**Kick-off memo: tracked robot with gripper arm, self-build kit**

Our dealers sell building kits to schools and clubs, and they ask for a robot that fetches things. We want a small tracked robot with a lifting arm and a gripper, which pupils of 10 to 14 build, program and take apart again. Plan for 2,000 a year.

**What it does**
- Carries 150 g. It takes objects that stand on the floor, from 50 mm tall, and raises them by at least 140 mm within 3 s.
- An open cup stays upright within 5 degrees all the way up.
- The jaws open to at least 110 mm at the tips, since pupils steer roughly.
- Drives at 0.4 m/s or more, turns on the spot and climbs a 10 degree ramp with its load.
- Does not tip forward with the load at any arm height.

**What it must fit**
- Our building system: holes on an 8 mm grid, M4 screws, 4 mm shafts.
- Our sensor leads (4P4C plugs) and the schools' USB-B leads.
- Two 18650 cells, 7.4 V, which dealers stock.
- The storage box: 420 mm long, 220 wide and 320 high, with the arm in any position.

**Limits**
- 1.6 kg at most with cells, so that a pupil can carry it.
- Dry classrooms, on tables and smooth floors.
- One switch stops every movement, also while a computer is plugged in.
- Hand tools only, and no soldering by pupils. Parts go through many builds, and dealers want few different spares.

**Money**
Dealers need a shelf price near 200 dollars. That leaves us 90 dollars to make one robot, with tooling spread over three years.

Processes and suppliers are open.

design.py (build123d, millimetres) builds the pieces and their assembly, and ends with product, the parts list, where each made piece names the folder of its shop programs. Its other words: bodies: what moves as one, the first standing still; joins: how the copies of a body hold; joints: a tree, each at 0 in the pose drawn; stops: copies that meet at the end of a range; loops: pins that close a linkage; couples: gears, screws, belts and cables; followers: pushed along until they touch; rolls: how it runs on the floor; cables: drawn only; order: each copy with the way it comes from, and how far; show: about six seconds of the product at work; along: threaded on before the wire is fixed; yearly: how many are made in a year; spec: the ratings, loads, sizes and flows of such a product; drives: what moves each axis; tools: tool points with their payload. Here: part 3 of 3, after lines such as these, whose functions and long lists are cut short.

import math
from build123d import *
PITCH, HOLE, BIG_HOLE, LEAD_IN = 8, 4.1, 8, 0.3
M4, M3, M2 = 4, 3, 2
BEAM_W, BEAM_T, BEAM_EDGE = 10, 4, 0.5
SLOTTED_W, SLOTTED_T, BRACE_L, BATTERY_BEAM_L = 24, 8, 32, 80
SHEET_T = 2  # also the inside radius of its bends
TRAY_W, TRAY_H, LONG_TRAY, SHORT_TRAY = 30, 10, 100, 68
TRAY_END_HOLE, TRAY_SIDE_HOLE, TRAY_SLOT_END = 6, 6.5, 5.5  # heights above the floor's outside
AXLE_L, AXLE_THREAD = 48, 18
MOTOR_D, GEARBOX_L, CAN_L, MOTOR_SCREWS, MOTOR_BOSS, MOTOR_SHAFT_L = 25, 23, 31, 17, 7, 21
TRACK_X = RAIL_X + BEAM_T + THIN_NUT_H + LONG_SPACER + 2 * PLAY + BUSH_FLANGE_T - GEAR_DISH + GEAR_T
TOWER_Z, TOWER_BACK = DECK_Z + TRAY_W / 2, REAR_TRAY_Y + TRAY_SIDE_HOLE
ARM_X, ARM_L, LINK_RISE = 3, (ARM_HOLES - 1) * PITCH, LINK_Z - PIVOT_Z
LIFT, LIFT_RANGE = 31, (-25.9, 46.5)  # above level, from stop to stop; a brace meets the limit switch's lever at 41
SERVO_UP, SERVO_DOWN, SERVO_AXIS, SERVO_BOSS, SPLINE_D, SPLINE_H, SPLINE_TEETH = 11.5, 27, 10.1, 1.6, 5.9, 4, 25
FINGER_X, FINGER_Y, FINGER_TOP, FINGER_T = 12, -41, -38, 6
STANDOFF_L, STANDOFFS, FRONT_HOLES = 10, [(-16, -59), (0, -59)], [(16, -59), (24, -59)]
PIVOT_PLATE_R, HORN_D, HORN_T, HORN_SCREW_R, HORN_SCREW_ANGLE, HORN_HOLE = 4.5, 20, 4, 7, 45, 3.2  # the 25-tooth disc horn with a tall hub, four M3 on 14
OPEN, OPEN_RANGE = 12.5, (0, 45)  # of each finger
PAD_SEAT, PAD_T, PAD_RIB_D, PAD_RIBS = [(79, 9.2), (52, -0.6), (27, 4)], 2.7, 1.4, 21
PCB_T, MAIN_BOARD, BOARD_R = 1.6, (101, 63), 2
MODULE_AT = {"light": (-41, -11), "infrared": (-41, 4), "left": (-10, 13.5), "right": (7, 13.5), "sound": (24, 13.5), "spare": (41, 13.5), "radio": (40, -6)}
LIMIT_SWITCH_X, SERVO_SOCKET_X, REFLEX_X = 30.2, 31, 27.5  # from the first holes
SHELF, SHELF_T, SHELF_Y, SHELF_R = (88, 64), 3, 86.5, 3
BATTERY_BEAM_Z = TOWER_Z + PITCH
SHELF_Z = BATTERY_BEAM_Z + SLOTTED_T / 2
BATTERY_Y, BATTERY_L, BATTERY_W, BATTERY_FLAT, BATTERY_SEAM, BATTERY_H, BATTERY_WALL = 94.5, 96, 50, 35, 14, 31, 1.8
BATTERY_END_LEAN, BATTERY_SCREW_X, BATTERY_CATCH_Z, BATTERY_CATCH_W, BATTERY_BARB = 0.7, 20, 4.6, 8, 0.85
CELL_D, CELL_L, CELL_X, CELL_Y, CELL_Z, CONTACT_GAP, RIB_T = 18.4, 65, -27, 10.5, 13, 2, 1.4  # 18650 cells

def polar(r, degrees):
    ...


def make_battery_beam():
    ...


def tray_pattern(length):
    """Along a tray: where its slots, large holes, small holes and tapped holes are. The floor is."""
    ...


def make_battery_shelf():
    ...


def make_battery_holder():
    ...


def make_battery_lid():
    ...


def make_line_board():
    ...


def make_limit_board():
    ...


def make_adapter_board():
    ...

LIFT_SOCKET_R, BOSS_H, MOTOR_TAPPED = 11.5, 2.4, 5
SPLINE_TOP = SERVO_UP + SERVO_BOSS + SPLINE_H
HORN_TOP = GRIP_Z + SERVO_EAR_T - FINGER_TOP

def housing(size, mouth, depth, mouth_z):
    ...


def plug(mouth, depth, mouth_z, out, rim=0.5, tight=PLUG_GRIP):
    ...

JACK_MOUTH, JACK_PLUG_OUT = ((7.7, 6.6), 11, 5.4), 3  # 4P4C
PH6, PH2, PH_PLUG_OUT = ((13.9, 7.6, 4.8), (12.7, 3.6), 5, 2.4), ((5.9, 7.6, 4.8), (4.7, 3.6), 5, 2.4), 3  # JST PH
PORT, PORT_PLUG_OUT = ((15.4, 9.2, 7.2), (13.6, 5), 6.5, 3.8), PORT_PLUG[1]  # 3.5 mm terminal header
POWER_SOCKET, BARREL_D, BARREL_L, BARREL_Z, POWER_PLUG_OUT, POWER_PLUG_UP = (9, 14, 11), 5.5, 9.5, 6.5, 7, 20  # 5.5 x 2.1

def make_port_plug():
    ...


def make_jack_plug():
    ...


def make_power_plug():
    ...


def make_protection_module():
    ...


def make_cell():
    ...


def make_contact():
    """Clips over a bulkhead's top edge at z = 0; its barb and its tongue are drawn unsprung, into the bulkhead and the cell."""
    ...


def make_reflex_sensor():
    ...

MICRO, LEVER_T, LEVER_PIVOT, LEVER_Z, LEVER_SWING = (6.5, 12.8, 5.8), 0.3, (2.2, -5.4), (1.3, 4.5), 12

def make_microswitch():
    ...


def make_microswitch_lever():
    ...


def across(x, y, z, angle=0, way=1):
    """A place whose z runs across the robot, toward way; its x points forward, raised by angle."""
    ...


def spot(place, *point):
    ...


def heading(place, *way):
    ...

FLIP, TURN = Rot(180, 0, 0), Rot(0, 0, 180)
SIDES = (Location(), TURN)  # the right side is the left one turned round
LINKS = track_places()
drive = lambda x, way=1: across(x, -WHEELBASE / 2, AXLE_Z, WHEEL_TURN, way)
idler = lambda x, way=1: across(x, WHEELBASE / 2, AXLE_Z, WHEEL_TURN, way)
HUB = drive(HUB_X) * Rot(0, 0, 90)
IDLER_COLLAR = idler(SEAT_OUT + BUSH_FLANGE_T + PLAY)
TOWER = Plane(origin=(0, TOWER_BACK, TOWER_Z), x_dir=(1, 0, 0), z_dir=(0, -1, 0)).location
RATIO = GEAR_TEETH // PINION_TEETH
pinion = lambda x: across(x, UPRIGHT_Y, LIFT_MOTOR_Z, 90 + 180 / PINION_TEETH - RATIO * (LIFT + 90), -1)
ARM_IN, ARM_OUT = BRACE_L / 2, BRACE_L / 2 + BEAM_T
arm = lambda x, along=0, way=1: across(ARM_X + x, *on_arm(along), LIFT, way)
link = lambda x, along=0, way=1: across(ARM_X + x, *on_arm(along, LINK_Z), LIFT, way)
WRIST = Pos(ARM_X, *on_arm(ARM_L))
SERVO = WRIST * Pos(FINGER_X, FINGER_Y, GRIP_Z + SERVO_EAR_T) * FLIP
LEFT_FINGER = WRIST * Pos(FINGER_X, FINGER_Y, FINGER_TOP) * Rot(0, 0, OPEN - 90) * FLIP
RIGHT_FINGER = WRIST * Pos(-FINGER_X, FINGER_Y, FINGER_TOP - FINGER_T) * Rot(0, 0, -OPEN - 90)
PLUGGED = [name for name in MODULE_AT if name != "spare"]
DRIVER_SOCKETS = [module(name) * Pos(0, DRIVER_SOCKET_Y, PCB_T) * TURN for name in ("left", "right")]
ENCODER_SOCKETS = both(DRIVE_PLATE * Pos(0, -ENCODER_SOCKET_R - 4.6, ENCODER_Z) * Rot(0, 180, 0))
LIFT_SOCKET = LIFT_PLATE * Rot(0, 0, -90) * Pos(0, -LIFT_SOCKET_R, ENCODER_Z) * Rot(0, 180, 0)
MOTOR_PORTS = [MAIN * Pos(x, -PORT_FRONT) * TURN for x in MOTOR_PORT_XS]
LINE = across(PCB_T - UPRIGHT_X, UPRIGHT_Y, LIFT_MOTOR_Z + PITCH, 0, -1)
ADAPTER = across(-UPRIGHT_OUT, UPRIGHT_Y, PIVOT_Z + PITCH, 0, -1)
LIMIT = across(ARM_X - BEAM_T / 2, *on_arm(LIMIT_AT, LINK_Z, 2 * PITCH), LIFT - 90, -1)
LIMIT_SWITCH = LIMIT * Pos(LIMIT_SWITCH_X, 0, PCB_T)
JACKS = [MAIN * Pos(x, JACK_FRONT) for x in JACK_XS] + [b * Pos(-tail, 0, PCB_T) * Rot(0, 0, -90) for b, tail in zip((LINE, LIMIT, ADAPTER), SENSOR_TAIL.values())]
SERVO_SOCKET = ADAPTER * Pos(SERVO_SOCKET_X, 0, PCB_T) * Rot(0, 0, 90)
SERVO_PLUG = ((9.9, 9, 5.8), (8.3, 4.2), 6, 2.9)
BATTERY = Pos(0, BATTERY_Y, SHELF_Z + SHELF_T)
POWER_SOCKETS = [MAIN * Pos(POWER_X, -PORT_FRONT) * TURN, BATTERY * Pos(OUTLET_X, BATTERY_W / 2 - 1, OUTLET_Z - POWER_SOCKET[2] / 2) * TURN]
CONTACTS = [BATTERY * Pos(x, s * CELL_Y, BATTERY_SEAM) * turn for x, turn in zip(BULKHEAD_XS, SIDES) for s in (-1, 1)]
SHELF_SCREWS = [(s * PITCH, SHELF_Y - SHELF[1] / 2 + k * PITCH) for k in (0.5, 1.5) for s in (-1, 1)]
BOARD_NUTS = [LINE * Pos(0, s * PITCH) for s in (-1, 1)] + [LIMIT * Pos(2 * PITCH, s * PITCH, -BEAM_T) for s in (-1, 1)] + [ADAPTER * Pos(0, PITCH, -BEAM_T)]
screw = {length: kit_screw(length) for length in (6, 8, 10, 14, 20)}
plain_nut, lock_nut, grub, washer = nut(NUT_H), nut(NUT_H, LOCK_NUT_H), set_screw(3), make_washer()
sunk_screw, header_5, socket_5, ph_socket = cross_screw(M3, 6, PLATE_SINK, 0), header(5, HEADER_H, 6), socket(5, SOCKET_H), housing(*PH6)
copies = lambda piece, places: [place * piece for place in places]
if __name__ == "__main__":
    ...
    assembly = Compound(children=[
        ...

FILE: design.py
        *copies(ph_socket, DRIVER_SOCKETS),  # Driver socket
        # sensor boards
        LINE * make_line_board(),  # Line board-1
        *copies(make_reflex_sensor(), [LINE * Pos(REFLEX_X, s * PITCH) * FLIP for s in (-1, 1)]),  # Reflex sensor
        LIMIT * make_limit_board(),  # Limit board-1
        LIMIT_SWITCH * make_microswitch(),  # Limit switch-1
        LIMIT_SWITCH * make_microswitch_lever(),  # Limit lever-1
        ADAPTER * make_adapter_board(),  # Adapter board-1
        SERVO_SOCKET * housing(*SERVO_PLUG),  # Servo socket-1
        *copies(screw[10], [p * Pos(0, 0, PCB_T + BEAM_T) for p in BOARD_NUTS]),  # Board screw
        *copies(plain_nut, [p * FLIP for p in BOARD_NUTS]),  # Board nut
        # battery
        Pos(0, TOWER_BACK, BATTERY_BEAM_Z) * Rot(0, 0, 90) * make_battery_beam(),  # Battery beam-1
        *copies(screw[8], [TOWER * Pos(s * PITCH, PITCH, SHEET_T) for s in (-1, 1)]),  # Beam screw
        Pos(0, SHELF_Y, SHELF_Z) * make_battery_shelf(),  # Battery shelf-1
        *copies(screw[14], [Pos(*at, SHELF_Z + SHELF_T) for at in SHELF_SCREWS]),  # Shelf screw
        *copies(plain_nut, [Pos(*at, SHELF_Z - SLOTTED_T) * FLIP for at in SHELF_SCREWS]),  # Shelf nut
        BATTERY * make_battery_holder(),  # Battery holder-1
        *copies(screw[8], [BATTERY * Pos(s * BATTERY_SCREW_X, 0, BATTERY_WALL) for s in (-1, 1)]),  # Holder screw
        *copies(plain_nut, [BATTERY * Pos(s * BATTERY_SCREW_X, 0, -SHELF_T) * FLIP for s in (-1, 1)]),  # Holder nut
        *copies(make_contact(), CONTACTS),  # Contact
        POWER_SOCKETS[1] * make_protection_module(),  # Protection module-1
        *copies(make_cell(), [BATTERY * across(CELL_X, CELL_Y, CELL_Z), BATTERY * across(CELL_X + CELL_L, -CELL_Y, CELL_Z, 0, -1)]),  # Cell
        BATTERY * make_battery_lid(),  # Battery lid-1
        # plugs
        *copies(make_jack_plug(), JACKS[1:]),  # Jack plug
        *copies(plug(*PH6[1:], PH_PLUG_OUT), ENCODER_SOCKETS + DRIVER_SOCKETS),  # Encoder plug
        LIFT_SOCKET * plug(*PH2[1:], PH_PLUG_OUT),  # Lift plug-1
        MOTOR_PORTS[0] * make_port_plug(),  # Port plug-1

        SERVO_SOCKET * plug(*SERVO_PLUG[1:], PH_PLUG_OUT),  # Servo plug-1
        *copies(make_power_plug(), POWER_SOCKETS),  # Power plug
    ])


# ---------------------------------------------------------------- the product
def named(piece, *numbers):
    return [f"{piece}-{k}" for k in numbers]


def every(piece, count):
    return named(piece, *range(1, count + 1))


def made(piece, material, finish):
    return {piece: {"folder": piece.lower().replace(" ", "_"), "material": material, "finish": finish}}


def bought(piece, name, finish=None, material=None, grams=None, **more):
    facts = {"bought": name, "finish": finish, "material": material, "grams": grams, **more}
    return {piece: {key: value for key, value in facts.items() if value is not None}}


def thread(d, start, end, male=False):
    return {"male": male, "d": d, "pitch": {M2: 0.4, M3: 0.5, M4: 0.7}[d], "from": list(start), "to": list(end)}


def kit_screws(length, *pieces, locked=False):
    name = f"hexagon head screw with socket M4x{length}" + ", with locking patch" * locked
    return {k: v for p in pieces for k, v in bought(p, name, "nickel", "steel", round(0.9 + 0.08 * length, 1), threads=[thread(M4, (0, 0, 0), (0, 0, -length), True)]).items()}


def put(names, way=None, travel=30):
    return {"put": [names] if isinstance(names, str) else names, **({"from": list(way), "travel": travel} if way else {})}


def group(name, *steps):
    return {"group": name, "steps": list(steps)}


def cable(d, finish, start, points, end, strands=(0, 0, 0)):
    """From one plug to another through (body, x, y, z) points; start and end are (body, place, how far out, height)."""
    ends = [(body, *spot(place, 0, -out, z)) for body, place, out, z in (start, end)]
    rows = [ends[0], *points, ends[1]]
    ways = [heading(start[1], 0, -1, 0), *[list((Vector(c[1:]) - Vector(a[1:])).normalized()) for a, c in zip(rows, rows[2:])], heading(end[1], 0, 1, 0)]
    finishes = [finish] if isinstance(finish, str) else finish
    shift = lambda k: Vector(strands) * (k - (len(finishes) - 1) / 2)
    return [{"d": d, "finish": f, "through": [[r[0], list(Vector(r[1:]) + shift(k)), w] for r, w in zip(rows, ways)]} for k, f in enumerate(finishes)]


def on(body, *points, place=Location()):
    return [(body, *spot(place, *p)) for p in points]


ORANGE, RED_PLASTIC, BLACK, WHITE = "#f26a1b anodised aluminium", "#f4441c plastic", "black plastic", "white plastic"
EXTRUDED, SHEET, STEEL = "aluminium 6063-T6", "aluminium 5052-H32", "free-cutting steel 11SMnPb30"
TRACK_MOTOR = "gear motor 25 mm, 7.2 V, 188 rpm, 1:45, 0.1 N m, with Hall encoder"
LIFT_MOTOR = "gear motor 25 mm, 9 V, 50 rpm, 1:172, 0.35 N m"
SERVO_NAME = "servo MG995, 5 V, metal gears, 0.9 N m"
MICROSWITCH = "lever limit switch KW10, right angle, 1 A"
MOTOR_THREADS = [thread(M3, (0, s * MOTOR_SCREWS / 2, 0), (0, s * MOTOR_SCREWS / 2, -MOTOR_TAPPED)) for s in (-1, 1)]
BOARDS = ["Main", "Processor", "Ring", "Radio", "Driver", "Light", "Infrared", "Sound", "Line", "Limit", "Adapter"]
MODULE_COPIES = ["Light board-1", "Infrared board-1", "Driver board-1", "Driver board-2", "Sound board-1", "Radio board-1"]
WIRES = ["red plastic", WHITE, BLACK]
X, Y, Z, NX, NY, NZ = (1, 0, 0), (0, 1, 0), (0, 0, 1), (-1, 0, 0), (0, -1, 0), (0, 0, -1)
COUNT, SEATS = len(LINKS), len(MODULE_AT)

pieces = {}
for piece in ("Rail", "Upright", "Arm beam", "Brace", "Battery beam", "Wrist bracket"):
    pieces |= made(piece, EXTRUDED, ORANGE)
for piece in ("Long tray", "Short tray", "Strip", "Motor plate", "Gear cover", "Servo plate", "Pivot plate"):
    pieces |= made(piece, SHEET, ORANGE)
for piece in ("Axle", "Long shaft", "Short shaft", "Collar"):
    pieces |= made(piece, STEEL, "nickel")
for piece in BOARDS:
    pieces |= made(piece + " board", "FR4", BLACK)
for entry in [
    made("Left finger", "aluminium 6061-T6", ORANGE), made("Right finger", "aluminium 6061-T6", ORANGE), made("Pad", "rubber NR", "black rubber"),
    made("Hub", "aluminium 6061-T6", "aluminium"), made("Gear", "acetal (POM)", RED_PLASTIC), made("Pinion", "PA6-GF30", BLACK),
    made("Track link", "TPU", "#202124 plastic"), made("Track pin", "cold-heading steel C10C", "nickel"), made("Bush", "sintered bronze", "bronze"),
    made("Short spacer", "PA6", WHITE), made("Long spacer", "PA6", WHITE), made("Battery shelf", "acrylic", "clear"),
    made("Controller base", "ABS", BLACK), made("Controller lid", "PC", "clear"), made("Battery holder", "ABS", "#f8602c plastic"), made("Battery lid", "ABS", "#f8602c plastic"),
    kit_screws(6, "Standoff screw", "Cover screw"), kit_screws(10, "Tower screw", "Board screw"), kit_screws(14, "Gripper screw", "Shelf screw"),
    kit_screws(8, *[n + " screw" for n in ("Rail", "Carrier", "Plate", "Upright", "Brace", "Bracket", "Servo", "Case", "Beam", "Holder")]),
    kit_screws(20, "Gear screw", "Pivot screw"), kit_screws(20, "Wheel screw", locked=True),
    bought("Finger screw", "pan head screw ISO 7045 M3x10, with locking patch", "nickel", "steel", 0.8, threads=[thread(M3, (0, 0, 0), (0, 0, -10), True)]),
    *[bought(n + " nut", "ISO4032 M4") for n in ("Axle", "Gripper", "Pivot", "Board", "Shelf", "Holder")],
    *[bought(n + " nut", "ISO10511 M4") for n in ("Tower", "Gear", "Pivot lock")], bought("Axle thin nut", "ISO4035 M4"), bought("Washer", "ISO7089 M4"), bought("Shim", "ISO7089 M4"),
    bought("Set screw", "ISO4026 M4x3"), bought("Pinion screw", "ISO7045 M2x4"), bought("Horn screw", "ISO7045 M3x6"),
    bought("Hub set screw", "set screw ISO 4026 M4x5, with locking patch", "blackened steel", "steel", 0.3, threads=[thread(M4, (0, 0, 0), (0, 0, -5), True)]),
    bought("Motor screw", "countersunk screw ISO 7046 M3x6", "nickel", "steel", 0.4, threads=[thread(M3, (0, 0, -1.4), (0, 0, -6), True)]),
    bought("Standoff", "brass standoff M4 x 10, tapped through", "brass", "brass", 2.6, threads=[thread(M4, (0, 0, 0), (0, 0, STANDOFF_L))]),
    bought("Track motor", TRACK_MOTOR, "zinc steel", "steel", 88, threads=MOTOR_THREADS), bought("Track motor shaft", TRACK_MOTOR, "steel", "steel", 3),
    bought("Encoder board", TRACK_MOTOR, BLACK, "FR4", 2), bought("Encoder magnet", TRACK_MOTOR, "dark grey plastic", "ferrite", 2.5), bought("Encoder socket", TRACK_MOTOR, WHITE, "PA6", 0.4),
    bought("Lift motor", LIFT_MOTOR, "zinc steel", "steel", 92, threads=MOTOR_THREADS), bought("Lift motor board", LIFT_MOTOR, BLACK, "FR4", 2), bought("Lift motor socket", LIFT_MOTOR, WHITE, "PA6", 0.2),
    bought("Lift motor shaft", LIFT_MOTOR, "steel", "steel", 3, threads=[thread(M2, (0, 0, MOTOR_SHAFT_L), (0, 0, MOTOR_SHAFT_L - 5))]),
    bought("Servo", SERVO_NAME, BLACK, "PA6-GF30", 53.8), bought("Servo output", SERVO_NAME, "brass", "brass", 1.2, threads=[thread(M3, (0, 0, SPLINE_TOP), (0, 0, SPLINE_TOP - 5.5))]),
    bought("Horn", "servo disc horn with tall hub, 25-tooth spline, 20 x 8.3 mm, M3 holes", "aluminium", "aluminium", 4,
           threads=[thread(M3, (*polar(HORN_SCREW_R, a), HORN_TOP), (*polar(HORN_SCREW_R, a), HORN_TOP - HORN_T)) for a in (0, 90, 180, 270)]),
    bought("Jack", "modular jack 4P4C, right angle", BLACK, "PBT", 1.6), bought("Jack plug", "modular plug 4P4C on its flat cord", "clear", "PC", 3),
    bought("USB socket", "USB-B socket, right angle", "nickel", "steel", 3.2), bought("Power switch", "slide switch, right angle, 30 V 5 A", "dark grey plastic", "PA6", 1),
    bought("Power socket", "DC socket 5.5 x 2.1, 5 A", BLACK, "PBT", 1.4), bought("Power plug", "DC plug 5.5 x 2.1, right angle, on its cord, 5 A", BLACK, "PVC", 6),
    bought("Motor port", "terminal header, 4 poles, 3.5 mm, 8 A", "orange plastic", "PA6", 1.2), bought("Port plug", "terminal plug, 4 poles, 3.5 mm, 8 A", "orange plastic", "PA6", 3),
    bought("Module socket", "pin socket 1 x 5, 2.54 mm", "red plastic", "PBT", 0.4), bought("Module header", "pin header 1 x 5, 2.54 mm", "red plastic", "PBT", 0.25),
    bought("Ring socket", "pin socket 1 x 7, 2.54 mm", "red plastic", "PBT", 0.5), bought("Ring header", "pin header 1 x 7, 2.54 mm", "red plastic", "PBT", 0.35),
    bought("Keyed socket", "pin socket 1 x 7, 2.54 mm, one hole blocked", "red plastic", "PBT", 0.5), bought("Keyed header", "pin header 1 x 7, 2.54 mm, one pin left out", "red plastic", "PBT", 0.3),
    bought("Processor socket", "low pin socket 1 x 12, 2.54 mm", BLACK, "PBT", 0.6), bought("Processor header", "low pin header 1 x 12, 2.54 mm", BLACK, "PBT", 0.5),
    bought("Driver socket", "JST PH socket, 6 poles, side entry, 2 A", WHITE, "PA6", 0.4), bought("Encoder plug", "JST PH plug, 6 poles, on its lead, 2 A", WHITE, "PA6", 2),
    bought("Lift plug", "JST PH plug, 2 poles, on its lead, 2 A", WHITE, "PA6", 0.2), bought("Servo socket", "keyed socket, 3 poles, 2.5 mm, side entry, 3 A", WHITE, "PA6", 0.4),
    bought("Servo plug", "keyed plug, 3 poles, 2.5 mm, 3 A", WHITE, "PA6", 0.4), bought("Reflex sensor", "reflective optical sensor TCRT5000", BLACK, "PC", 0.3),
    bought("Limit switch", MICROSWITCH, BLACK, "PBT", 0.5), bought("Limit lever", MICROSWITCH, "stainless steel", "stainless steel 301", 0.1),
    bought("Cell", "CELL 18650"), bought("Contact", "barbed battery leaf contact clip for 18650 cells, 5 A", "nickel", "spring steel", 0.3, flexible=True),
    bought("Protection module", "2S lithium protection module 7.4 V 6 A with thermistor and 5.5 x 2.1 socket", BLACK, "FR4", 3),
]:
    pieces |= entry

# The threads that the shop taps or cuts. As in all of the kit, sheet is tapped as it is: three turns of M4, which strip at about 2 kN
tray_ends = lambda length: [thread(M4, (s * length / 2, y, TRAY_END_HOLE), (s * (length / 2 - SHEET_T), y, TRAY_END_HOLE)) for s in (-1, 1) for y in (-PITCH, 0, PITCH)]
pieces["Long tray"]["threads"] = tray_ends(LONG_TRAY) + [thread(M4, (x, 0, 0), (x, 0, SHEET_T)) for x in tray_pattern(LONG_TRAY)[3]]
pieces["Axle"]["threads"] = [thread(M4, (0, 0, 0), (0, 0, AXLE_THREAD), True)]

# What belongs to each side's drive wheel and idler
WHEELS = {}
for side, name in enumerate(("left", "right")):
    one, two = side + 1, (2 * side + 1, 2 * side + 2)
    WHEELS[name + " drive"] = [f"Track motor shaft-{one}", f"Hub-{one}", f"Hub set screw-{one}", *named("Gear", 4 * side + 1, 4 * side + 2), *named("Short spacer", *two), *named("Wheel screw", *two)]
    WHEELS[name + " idler"] = [*named("Gear", 4 * side + 3, 4 * side + 4), *named("Bush", *two)]
TRACKS = [named("Track link", *range(side * COUNT + 1, (side + 1) * COUNT + 1)) for side in (0, 1)]
PINS = [named("Track pin", *range(side * COUNT + 1, (side + 1) * COUNT + 1)) for side in (0, 1)]
ON_MAIN = [*every("Jack", 4), "USB socket-1", "Power switch-1", "Power socket-1", *every("Motor port", 5), *every("Module socket", SEATS), *every("Module header", SEATS),
           "Ring socket-1", "Keyed socket-1", "Processor header-1", "Processor socket-2"]
ON_PROCESSOR, ON_RING = ["Processor socket-1", "Processor header-2"], ["Ring header-1", "Keyed header-1"]
joins = [[part, "Main board-1", "solder"] for part in ON_MAIN]
for k, (name, copy) in enumerate(zip(PLUGGED, MODULE_COPIES)):
    own, seat = SEATS + k + 1, list(MODULE_AT).index(name) + 1
    joins += [[f"Module socket-{own}", copy, "solder"], [f"Module header-{own}", copy, "solder"]]
    joins += [[f"Module header-{own}", f"Module socket-{seat}", "press"], [f"Module header-{seat}", f"Module socket-{own}", "press"]]
joins += [[row, "Processor board-1", "solder"] for row in ON_PROCESSOR] + [[row, "Ring board-1", "solder"] for row in ON_RING]
joins += [[row, row.replace("header", "socket"), "press"] for row in ON_RING]
for k in (1, 2):
    joins += [[f"Processor header-{k}", f"Processor socket-{k}", "press"], [f"Driver socket-{k}", f"Driver board-{k}", "solder"], [f"Reflex sensor-{k}", "Line board-1", "solder"],
              [f"Encoder plug-{k}", f"Encoder socket-{k}", "press"], [f"Encoder plug-{k + 2}", f"Driver socket-{k}", "press"]]
joins += [[f"Jack plug-{k}", f"Jack-{k + 1}", "snap"] for k in range(1, 7)] + [[pin, link_, "press"] for side in (0, 1) for pin, link_ in zip(PINS[side], TRACKS[side])]
joins += [[f"Contact-{k}", "Battery holder-1", "clamp"] for k in range(1, 5)]
joins += [["Jack-5", "Line board-1", "solder"], ["Jack-6", "Limit board-1", "solder"], ["Jack-7", "Adapter board-1", "solder"], ["Limit switch-1", "Limit board-1", "solder"],
          ["Servo socket-1", "Adapter board-1", "solder"], ["Servo plug-1", "Servo socket-1", "press"], ["Lift plug-1", "Lift motor socket-1", "press"], ["Port plug-1", "Motor port-1", "press"],
          ["Power plug-1", "Power socket-1", "press"], ["Power plug-2", "Protection module-1", "press"],
          ["Main board-1", "Controller base-1", "snap"], ["Controller lid-1", "Controller base-1", "snap"], ["Battery lid-1", "Battery holder-1", "snap"],
          ["Pinion-1", "Lift motor shaft-1", "press"], ["Protection module-1", "Battery holder-1", "glue"], ["Pad-1", "Left finger-1", "glue"], ["Pad-2", "Right finger-1", "glue"]]


def side_steps(side):
    """One side's motor, wheels and track."""
    n, two, out, inward = side + 1, (2 * side + 1, 2 * side + 2), (X, NX)[side], (NX, X)[side]
    links = [put(copy, heading(SIDES[side] * place, 0, 0, 1), 12) for copy, place in zip(TRACKS[side], LINKS)]
    return [
        group(f"drive {n}", put(named("Track motor", n) + named("Track motor shaft", n) + named("Encoder board", n) + named("Encoder magnet", n) + named("Encoder socket", n)),
              put(f"Motor plate-{n}", out), put(named("Motor screw", *two), out)),
        put(f"@drive {n}", inward), put(named("Plate screw", *two), out),
        # The wheel is stacked on the bench, its hub's pilot upward, and goes on the shaft as one
        group(f"wheel {n}", put(f"Hub-{n}"), put(named("Short spacer", *two), out), put(f"Gear-{4 * side + 1}", out), put(f"Gear-{4 * side + 2}", out), put(named("Wheel screw", *two), out)),
        put(f"@wheel {n}", out), put(f"Hub set screw-{n}", heading(SIDES[side] * HUB, 1, 0, 0), 10),
        group(f"axle {n}", put(f"Axle-{n}"), put(f"Axle thin nut-{n}", inward)), put(f"@axle {n}", out), put(f"Axle nut-{n}", inward), put(f"Long spacer-{n}", out, 40),
        group(f"inner idler {n}", put(f"Gear-{4 * side + 3}"), put(f"Bush-{two[0]}", inward)), put(f"@inner idler {n}", out),
        group(f"outer idler {n}", put(f"Gear-{4 * side + 4}"), put(f"Bush-{two[1]}", out)), put(f"@outer idler {n}", out),
        put(f"Collar-{n}", out), put(f"Set screw-{n}", heading(SIDES[side] * IDLER_COLLAR, 1, 0, 0), 8), *links, put(PINS[side], out)]


def module_steps(k, copy):
    own = SEATS + k + 1
    more = [put(f"Driver socket-{copy[-1]}", Z)] if copy.startswith("Driver") else []
    return [group(copy[:-2].lower() + copy[-2:], put(copy), put([f"Module socket-{own}", f"Module header-{own}"], NZ), *more), put("@" + copy[:-2].lower() + copy[-2:], Z)]


plugged = lambda copy, place: put(copy, heading(place, 0, -1, 0), 13)
order = [
    put("Long tray-1"), put("Rail-1", X), put(named("Rail screw", 1, 2), X), put("Long tray-2", Z), put(named("Rail screw", 3, 4), X), put("Rail-2", NX), put(named("Rail screw", 5, 6, 7, 8), NX),
    put("Long tray-3", Z), put(named("Carrier screw", 1, 2), Z), put(named("Carrier screw", 3, 4), NZ),
    group("tower", put("Short tray-1"),
          group("left upright", put(["Lift motor-1", "Lift motor shaft-1", "Lift motor board-1", "Lift motor socket-1"]), put("Motor plate-3", NX), put(named("Motor screw", 5, 6), NX),
                put("Upright-1", NX), put(named("Plate screw", 5, 6), NX), put("Pinion-1", NX), put("Pinion screw-1", NX)),
          put("@left upright", X), put(named("Upright screw", 1, 2), X)),
    put("@tower", Z), {"put": every("Tower screw", 2), "path": [[0, 0, 11], [0, -20, 0]]}, put(every("Tower nut", 2), NZ),
    # Each shaft is plugged into the left upright as far as a collar or spacer, and what it carries is strung on it; the right upright closes both
    group("upper shaft", put("Long shaft-2"), put("Collar-7", X), put("Set screw-7", Z, 8)), put("@upper shaft", NX),
    group("main pivot", put("Long shaft-1"), put("Collar-4", X), put("Set screw-4", Z, 8),
          group("arm", put("Arm beam-1"), put(named("Brace", 1, 2), NX), put(named("Brace screw", 1, 2, 3, 4), X), group("arm gear", put("Gear-9"), put("Bush-5", X)), put("@arm gear", X),
                group("tie", put("Gear screw-1"), put("Short spacer-5", X)), put("@tie", NX), put("Gear nut-1", X)),
          put("@arm", X, 60), put("Short spacer-6", X), put("Arm beam-2", NX), put(named("Brace screw", 5, 6, 7, 8), NX), put("Collar-3", NX), put("Set screw-3", Z, 8)),
    put("@main pivot", NX, 80),
    put("Collar-6", NX, 55), put("Set screw-6", Z, 8),
    group("link", put("Arm beam-3"), group("limit switch", put("Limit board-1"), put(["Limit switch-1", "Limit lever-1"], NX), put("Jack-6", NX)), put("@limit switch", NX),
          put(named("Board screw", 3, 4), NX), put(named("Board nut", 3, 4), X)),
    put("@link", NX, 55), *[put(copy, NX, 45) for copy in (*named("Long spacer", 3, 4), *named("Short spacer", 7, 8), *every("Shim", 2), "Collar-5")], put("Set screw-5", Z, 8),
    # The cover comes in under the gear and up round the pinion
    {"put": ["Gear cover-1"], "path": [[0, 0, -16], [-60, 0, 0]]}, put(every("Cover screw", 2), X),
    put("Upright-2", NX), put(named("Upright screw", 3, 4), NX),
    put("Battery beam-1", Y), put(every("Beam screw", 2), NY, 15), put("Battery shelf-1", Y, 70),
    put(named("Shelf screw", 1, 2), Z), put(named("Shelf nut", 1, 2), NZ, 10), put(named("Shelf screw", 3, 4), Z), put(named("Shelf nut", 3, 4), NZ, 10),
    group("battery", put("Battery holder-1"), put(every("Contact", 4), Z), put("Protection module-1", Z)), put("@battery", Z),
    put(every("Holder screw", 2), Z), put(every("Holder nut", 2), NZ, 10), put(every("Cell", 2), Z), put("Battery lid-1", Z),
    group("main board", put("Main board-1"), put(ON_MAIN, Z)),
    group("controller", put("Controller base-1"), put("@main board", Z),
          group("processor", put("Processor board-1"), put(ON_PROCESSOR, NZ)), put("@processor", Z),
          group("ring", put("Ring board-1"), put(ON_RING, NZ)), put("@ring", Z),
          *[step for k, copy in enumerate(MODULE_COPIES) for step in module_steps(k, copy)], put("Controller lid-1", Z)),
    put("Strip-1", X), put("Strip-2", NX), put("@controller", NY, 70), put(named("Case screw", 1, 2), X), put(named("Case screw", 3, 4), NX),
    *side_steps(0)[:3], *side_steps(1)[:3], *side_steps(0)[3:], *side_steps(1)[3:],
    group("line sensor", put("Line board-1"), put("Jack-5", NX), put(every("Reflex sensor", 2), X)), put("@line sensor", X), put(named("Board screw", 1, 2), NX), put(named("Board nut", 1, 2), X, 10),
    group("adapter", put("Adapter board-1"), put(["Jack-7", "Servo socket-1"], NX)), put("@adapter", NX), put("Board screw-5", NX), put("Board nut-5", X, 10),
    group("gripper", put("Wrist bracket-1"), put("Brace-3", NY), put(every("Bracket screw", 2), NZ), put("Servo plate-1", NY),
          put(named("Gripper screw", 1, 2), Y), put(named("Gripper nut", 1, 2), NY), put(named("Gripper screw", 3, 4), Y), put(named("Gripper nut", 3, 4), NY),
          put(["Servo-1", "Servo output-1"], Z), put(named("Servo screw", 1, 2), Z), {"put": named("Servo screw", 3, 4), "path": [[0, 0, 9], [15, 0, 0]]},
          put("Horn-1", NZ), put("Horn screw-1", NZ), put(every("Standoff", 2), NZ), put(named("Standoff screw", 1, 2), Z),
          group("pivot", put("Pivot plate-1"), put("Pivot screw-1", Z), put("Pivot nut-1", NZ)), put("@pivot", NZ), put(named("Standoff screw", 3, 4), NZ),
          put("Washer-1", NZ), put("Washer-2", NZ),
          group("left finger", put("Left finger-1"), put("Pad-1", heading(LEFT_FINGER, 0, 1, 0))), put("@left finger", NZ), put(every("Finger screw", 2), NZ),
          group("right finger", put("Right finger-1"), put("Pad-2", heading(RIGHT_FINGER, 0, 1, 0)), put("Bush-6", Z), put("Bush-7", NZ)), put("@right finger", NZ),
          put("Washer-3", NZ), put("Pivot lock nut-1", NZ)),
    put("@gripper", NY), put("Short shaft-1", X, 60), put("Collar-8", NX), put("Collar-9", X), put(named("Long spacer", 5, 6), Z), put("Short shaft-2", X, 60), put("Collar-10", NX), put("Collar-11", X),
    put(named("Set screw", 8, 9, 10, 11), Z, 8),
    *[plugged(f"Jack plug-{k}", place) for k, place in enumerate(JACKS[1:], 1)], *[plugged(f"Encoder plug-{k}", place) | {"travel": 6} for k, place in enumerate(ENCODER_SOCKETS, 1)],
    {"put": named("Encoder plug", 3, 4), "path": [[0, 9, 0], [0, 0, 20]]}, {"put": ["Port plug-1"], "path": [[0, 9, 0], [0, 0, 8], [15, 25, 0], [0, 0, 120]]},
    plugged("Lift plug-1", LIFT_SOCKET), plugged("Servo plug-1", SERVO_SOCKET), *[plugged(f"Power plug-{k}", place) for k, place in enumerate(POWER_SOCKETS, 1)],
]

# Supply rails
#   7.4 V (6 to 8.4), 5 A: two cells, protection module, power cord, fuse and power switch; it feeds the 5 V converter and the motor bridges, which work from 4.5 V
#   5 V, 3 A: step-down converter on the main board; it feeds the four jacks with the servo (1.2 A at stall), the ring of lamps and, through a diode, the logic rail
#   Logic, 4.7 V, 0.5 A: from the 5 V rail, or from USB through a resettable fuse and a diode; it feeds processor, USB bridge, radio and sensor modules
#   The diodes keep USB off the other rails, so the power switch stops every drive
#   5 V, 20 mA: regulator on each driver board, for its controller and encoder. 3.3 V, 20 mA: regulator on the radio board
# Lift motor (1.8 A at stall): a 3.7 A bridge on the main board that holds it to 0.5 A whatever the program asks, by a two-wire lead from the first motor port.
#   The bridge reports the current to the processor, which so finds the lower end of travel, or an object under the gripper
#   The way down is timed from the limit switch, and its last 15 degrees are run at a fifth of the voltage, so the arm lands well under the current limit
# Track motors (2.3 A at stall): the same bridge on each driver board holds them to 1.5 A, as the plugs of their leads are rated at 2 A
# Line sensor: jack B. Limit switch: jack C. Servo: its own lead to the adapter, and jack D. There is no brake, fan or stop button
jack_end = lambda body, k: (body, JACKS[k], JACK_PLUG_OUT, JACK_MOUTH[2])
ph_end = lambda place: ("frame", place, PH_PLUG_OUT, PH6[3])
power_end = lambda place: ("frame", place * Pos(0, -POWER_PLUG_OUT, BARREL_Z) * Rot(-90, 0, 0), POWER_PLUG_UP, 0)
contact_end = lambda k: ("frame", CONTACTS[k] * Rot(-90, 0, 0), 0.3, 0)
module_end = lambda x: ("frame", POWER_SOCKETS[1] * Pos(x, 29, 0) * Rot(-90, 0, 0), 0, 0)
cables = [
    *cable(2.6, BLACK, jack_end("frame", 1), on("frame", (-15, -62, 78), (-25, -62, 85), (-33, -48, 102), (-42, -12, 115), (-54, 25, 117), (-63, 57, 114), (-57, 69, 113), (-44, 68, 112)), jack_end("frame", 4)),
    *cable(2.6, BLACK, jack_end("frame", 2), on("frame", (-1, -61, 79), (-12, -63, 84), (-23, -53, 92), (-25, -38, 108), (-25, -23, 129), (-28, -1, 144))
           + on("link", (-31, 26, 181), (-27, 32, 195), (-22, 38, 211), (-17, 35, 219), (-10, 28, 220)), jack_end("link", 5)),
    *cable(2.6, BLACK, jack_end("frame", 3), on("frame", (12, -65, 75), (0, -73, 73), (-17, -71, 77), (-31, -60, 89), (-41, -35, 107), (-52, 0, 114), (-66, 40, 122), (-69, 66, 135), (-54, 72, 144)), jack_end("frame", 6)),
    *cable(1.5, WIRES, ph_end(ENCODER_SOCKETS[0]), on("frame", (-17, -72, 5), (-27, -71, 8), (-32, -66, 19), (-32, -54, 26), (-29, -20, 25), (-22, 3, 27), (-17, 9, 39), (-14, 15, 47), (-12, 24.5, 56), (-10, 25.5, 72), (-10, 22.5, 83.5)),
           ph_end(DRIVER_SOCKETS[0]), (1.1, 1.1, 0)),
    *cable(1.5, WIRES, ph_end(ENCODER_SOCKETS[1]), on("frame", (17, 72, 5), (27, 71, 8), (30, 64, 19), (26, 48, 24), (18, 19, 24), (12, 9, 30), (9, 9, 40), (8, 15, 47), (7, 24.5, 56), (7, 25, 72), (7, 23, 83)),
           ph_end(DRIVER_SOCKETS[1]), (1.1, 1.1, 0)),
    *cable(2.2, BLACK, ph_end(LIFT_SOCKET), on("frame", (100, 37, 78), (100, 60, 70), (96, 92, 61), (91, 112, 55), (76, 121, 54), (45, 116, 54), (0, 92, 54), (-20, 64, 55), (-24, 50, 63), (-26, 40, 73)),
           ("frame", MOTOR_PORTS[0], PORT_PLUG_OUT, PORT[3])),
    *cable(3, BLACK, power_end(POWER_SOCKETS[0]), on("frame", (-49, 26, 109), (-64, 36, 116), (-78, 56, 124), (-72, 78, 136), (-50, 102, 139), (-39, 122, 126)), power_end(POWER_SOCKETS[1])),
    *cable(1.2, WIRES, ("wrist", SERVO * Pos(SERVO_AXIS, 0, 7 - SERVO_DOWN) * Rot(0, 0, 90), 3, 0),
           on("wrist", (31, -43, 6), (28, -42, 13), (16, -34, 16), (7, -30, 15), (-5, -27, 19), (-17, -26, 17), (-27, -18, 11), (-35, 0, 6), place=WRIST) + on("arm", (-36, -60, 192), (-41, -38, 166)) + on("frame", (-45, -10, 146)),
           ("frame", SERVO_SOCKET, PH_PLUG_OUT, SERVO_PLUG[3]), (0, 0.6, 1.1)),
    # In the battery: plus, minus, the link between the cells, and its tap for the protection module
    *cable(1.2, "red plastic", contact_end(0), on("frame", (-33.5, -9.5, 19.5), (-39, -6.5, 17.5), place=BATTERY), module_end(3)),
    *cable(1.2, BLACK, contact_end(1), on("frame", (-31.5, 7, 21), (-33.5, 0, 21), (-34, -4.5, 15), place=BATTERY), module_end(-3)),
    *cable(1.2, BLACK, contact_end(2), on("frame", (41, -7, 21), (41, 0, 23.5), (41, 7, 21), place=BATTERY), contact_end(3)),
    *cable(1.2, WHITE, contact_end(3), on("frame", (40.5, 7.5, 19.5), (37, 1.5, 20.5), (28, 0, 19), (-26, 0, 19), (-35, -3, 16), place=BATTERY), module_end(0)),
]

hinge = lambda name, on_, at, axis, **more: {"name": name, "type": "hinge", "on": on_, "moves": name, "at": list(at), "axis": list(axis), **more}
PAYLOAD = 0.15
LIFT_PEAK = 1.4  # N m at the arm
LIFTS, OPENS = [round(a - LIFT, 1) for a in LIFT_RANGE], [a - OPEN for a in OPEN_RANGE]
product = {
    "name": "Tracked kit robot with lifting arm and gripper",
    "yearly": 2000,
    "pieces": pieces,
    "bodies": {
        "frame": ["Long tray-1"],
        **WHEELS,
        "pinion": ["Lift motor shaft-1", "Pinion-1", "Pinion screw-1"],
        "arm": [*every("Arm beam", 2), *every("Brace", 2), *every("Brace screw", 8), "Gear-9", "Bush-5", "Short spacer-5", "Gear screw-1", "Gear nut-1"],
        "link": ["Arm beam-3", "Limit board-1", "Limit switch-1", "Jack-6", "Jack plug-5", *named("Board screw", 3, 4), *named("Board nut", 3, 4)],
        "limit lever": ["Limit lever-1"],
        "wrist": ["Wrist bracket-1", *every("Short shaft", 2), *named("Collar", 8, 9, 10, 11), *named("Set screw", 8, 9, 10, 11), *named("Long spacer", 5, 6), "Brace-3", *every("Bracket screw", 2),
                  "Servo plate-1", *every("Gripper screw", 4), *every("Gripper nut", 4), "Servo-1", *every("Servo screw", 4), *every("Standoff", 2), *every("Standoff screw", 4),
                  "Pivot plate-1", "Pivot screw-1", "Pivot nut-1", *every("Washer", 3), "Pivot lock nut-1"],
        "left finger": ["Servo output-1", "Horn-1", "Horn screw-1", "Left finger-1", "Pad-1", *every("Finger screw", 2)],
        "right finger": ["Right finger-1", "Pad-2", "Bush-6", "Bush-7"],
    },
    "joins": joins,
    "joints": [
        *[hinge(f"{name} {wheel}", "frame", (side * place(TRACK_X)).position, X) for name, side in zip(("left", "right"), SIDES) for wheel, place in (("drive", drive), ("idler", idler))],
        hinge("arm", "frame", arm(0).position, NX, range=LIFTS),
        hinge("pinion", "frame", pinion(ARM_X + ARM_OUT).position, NX),
        hinge("link", "frame", link(0).position, NX),
        hinge("limit lever", "link", spot(LIMIT_SWITCH, *LEVER_PIVOT, sum(LEVER_Z) / 2), NX, range=[0, LEVER_SWING]),
        hinge("wrist", "arm", WRIST.position, NX),
        hinge("left finger", "wrist", LEFT_FINGER.position, Z, range=OPENS),
        hinge("right finger", "wrist", RIGHT_FINGER.position, Z),
    ],
    # Down, the arm's beams land on the lid with 22 N at most; up, a brace lands on the limit board's edge, 0.5 short of the switch's body
    "stops": [{"joint": "arm", "at": at, "between": pair} for at, pair in zip(LIFTS, (["Arm beam-1", "Controller lid-1"], ["Brace-1", "Limit board-1"]))],
    # The wheels roll on the lower runs of their tracks
    "rolls": {"along": list(NY), "wheels": [[wheel, *[copy for copy in copies if copy.startswith("Gear")]] for wheel, copies in WHEELS.items()]},
    "loops": [{"between": ["link", "wrist"], "at": spot(WRIST, 0, 0, LINK_RISE), "axis": [1, 0, 0]}],
    "couples": [
        {"follows": "pinion", "drive": "arm", "ratio": -RATIO, "between": ["Pinion-1", "Gear-9"]},
        {"follows": "right finger", "drive": "left finger", "ratio": -1, "between": ["Right finger-1", "Left finger-1"]},
        {"follows": "left idler", "drive": "left drive", "between": ["Gear-3", "Gear-1"], "belt": TRACKS[0][0]},
        {"follows": "right idler", "drive": "right drive", "between": ["Gear-7", "Gear-5"], "belt": TRACKS[1][0]},
    ],
    "followers": [{"joint": "limit lever", "between": ["Limit lever-1", "Brace-1"], "toward": -1}],  # the switch's own spring returns it
    "drives": [  # speeds at the track motors' 7.2 V and the lift motor's 9 V; the cells give 103% and 82% of them. The driver boards' 1.5 A is 0.23 N m
        *[{"joint": f"{name} drive", "by": [f"Track motor-{k}", f"Track motor shaft-{k}"], "rated": 0.1, "peak": 0.23, "speed": 188 * 6} for k, name in ((1, "left"), (2, "right"))],
        # The arm gets 3.5 N m an ampere beyond the motor's idle 0.1 A, so the bridge's 0.5 A is 1.4 N m: 50 N and about 40 MPa on a tooth of the gear, which yields at 65
        {"joint": "arm", "by": ["Lift motor-1", "Lift motor shaft-1"], "rated": 1.1, "peak": LIFT_PEAK, "speed": 43},
        {"joint": "left finger", "by": ["Servo-1", "Servo output-1"], "rated": 0.3, "peak": 0.9, "speed": 300},
    ],
    "tools": [{"on": "Servo plate-1", "at": spot(WRIST, 0, FINGER_Y - PAD_SEAT[1][0], FINGER_TOP - FINGER_T / 2), "payload_kg": PAYLOAD}],
    "cables": cables,
    "order": order,
    "show": [
        {"move": {"roll": 160, "left finger": 22}, "seconds": 1.2},
        {"move": {"arm": LIFTS[0] + 2}, "seconds": 1.4},
        {"move": {"left finger": OPENS[0] + 1}, "seconds": 0.6},
        {"move": {"arm": LIFTS[1] - 1}, "seconds": 1.6},
        {"move": {"roll": 0}, "seconds": 1},
        {"move": {"arm": 0, "left finger": 0}, "seconds": 0.6},
    ],
    "spec": {"grams": 1400, "volts": 7.4,
             "loads": [{"on": pad, "newtons": round(9.81 * PAYLOAD / 2, 2), "way": list(NZ)} for pad in every("Pad", 2)] + [{"joint": "arm", "newton_metres": LIFT_PEAK}]},
}
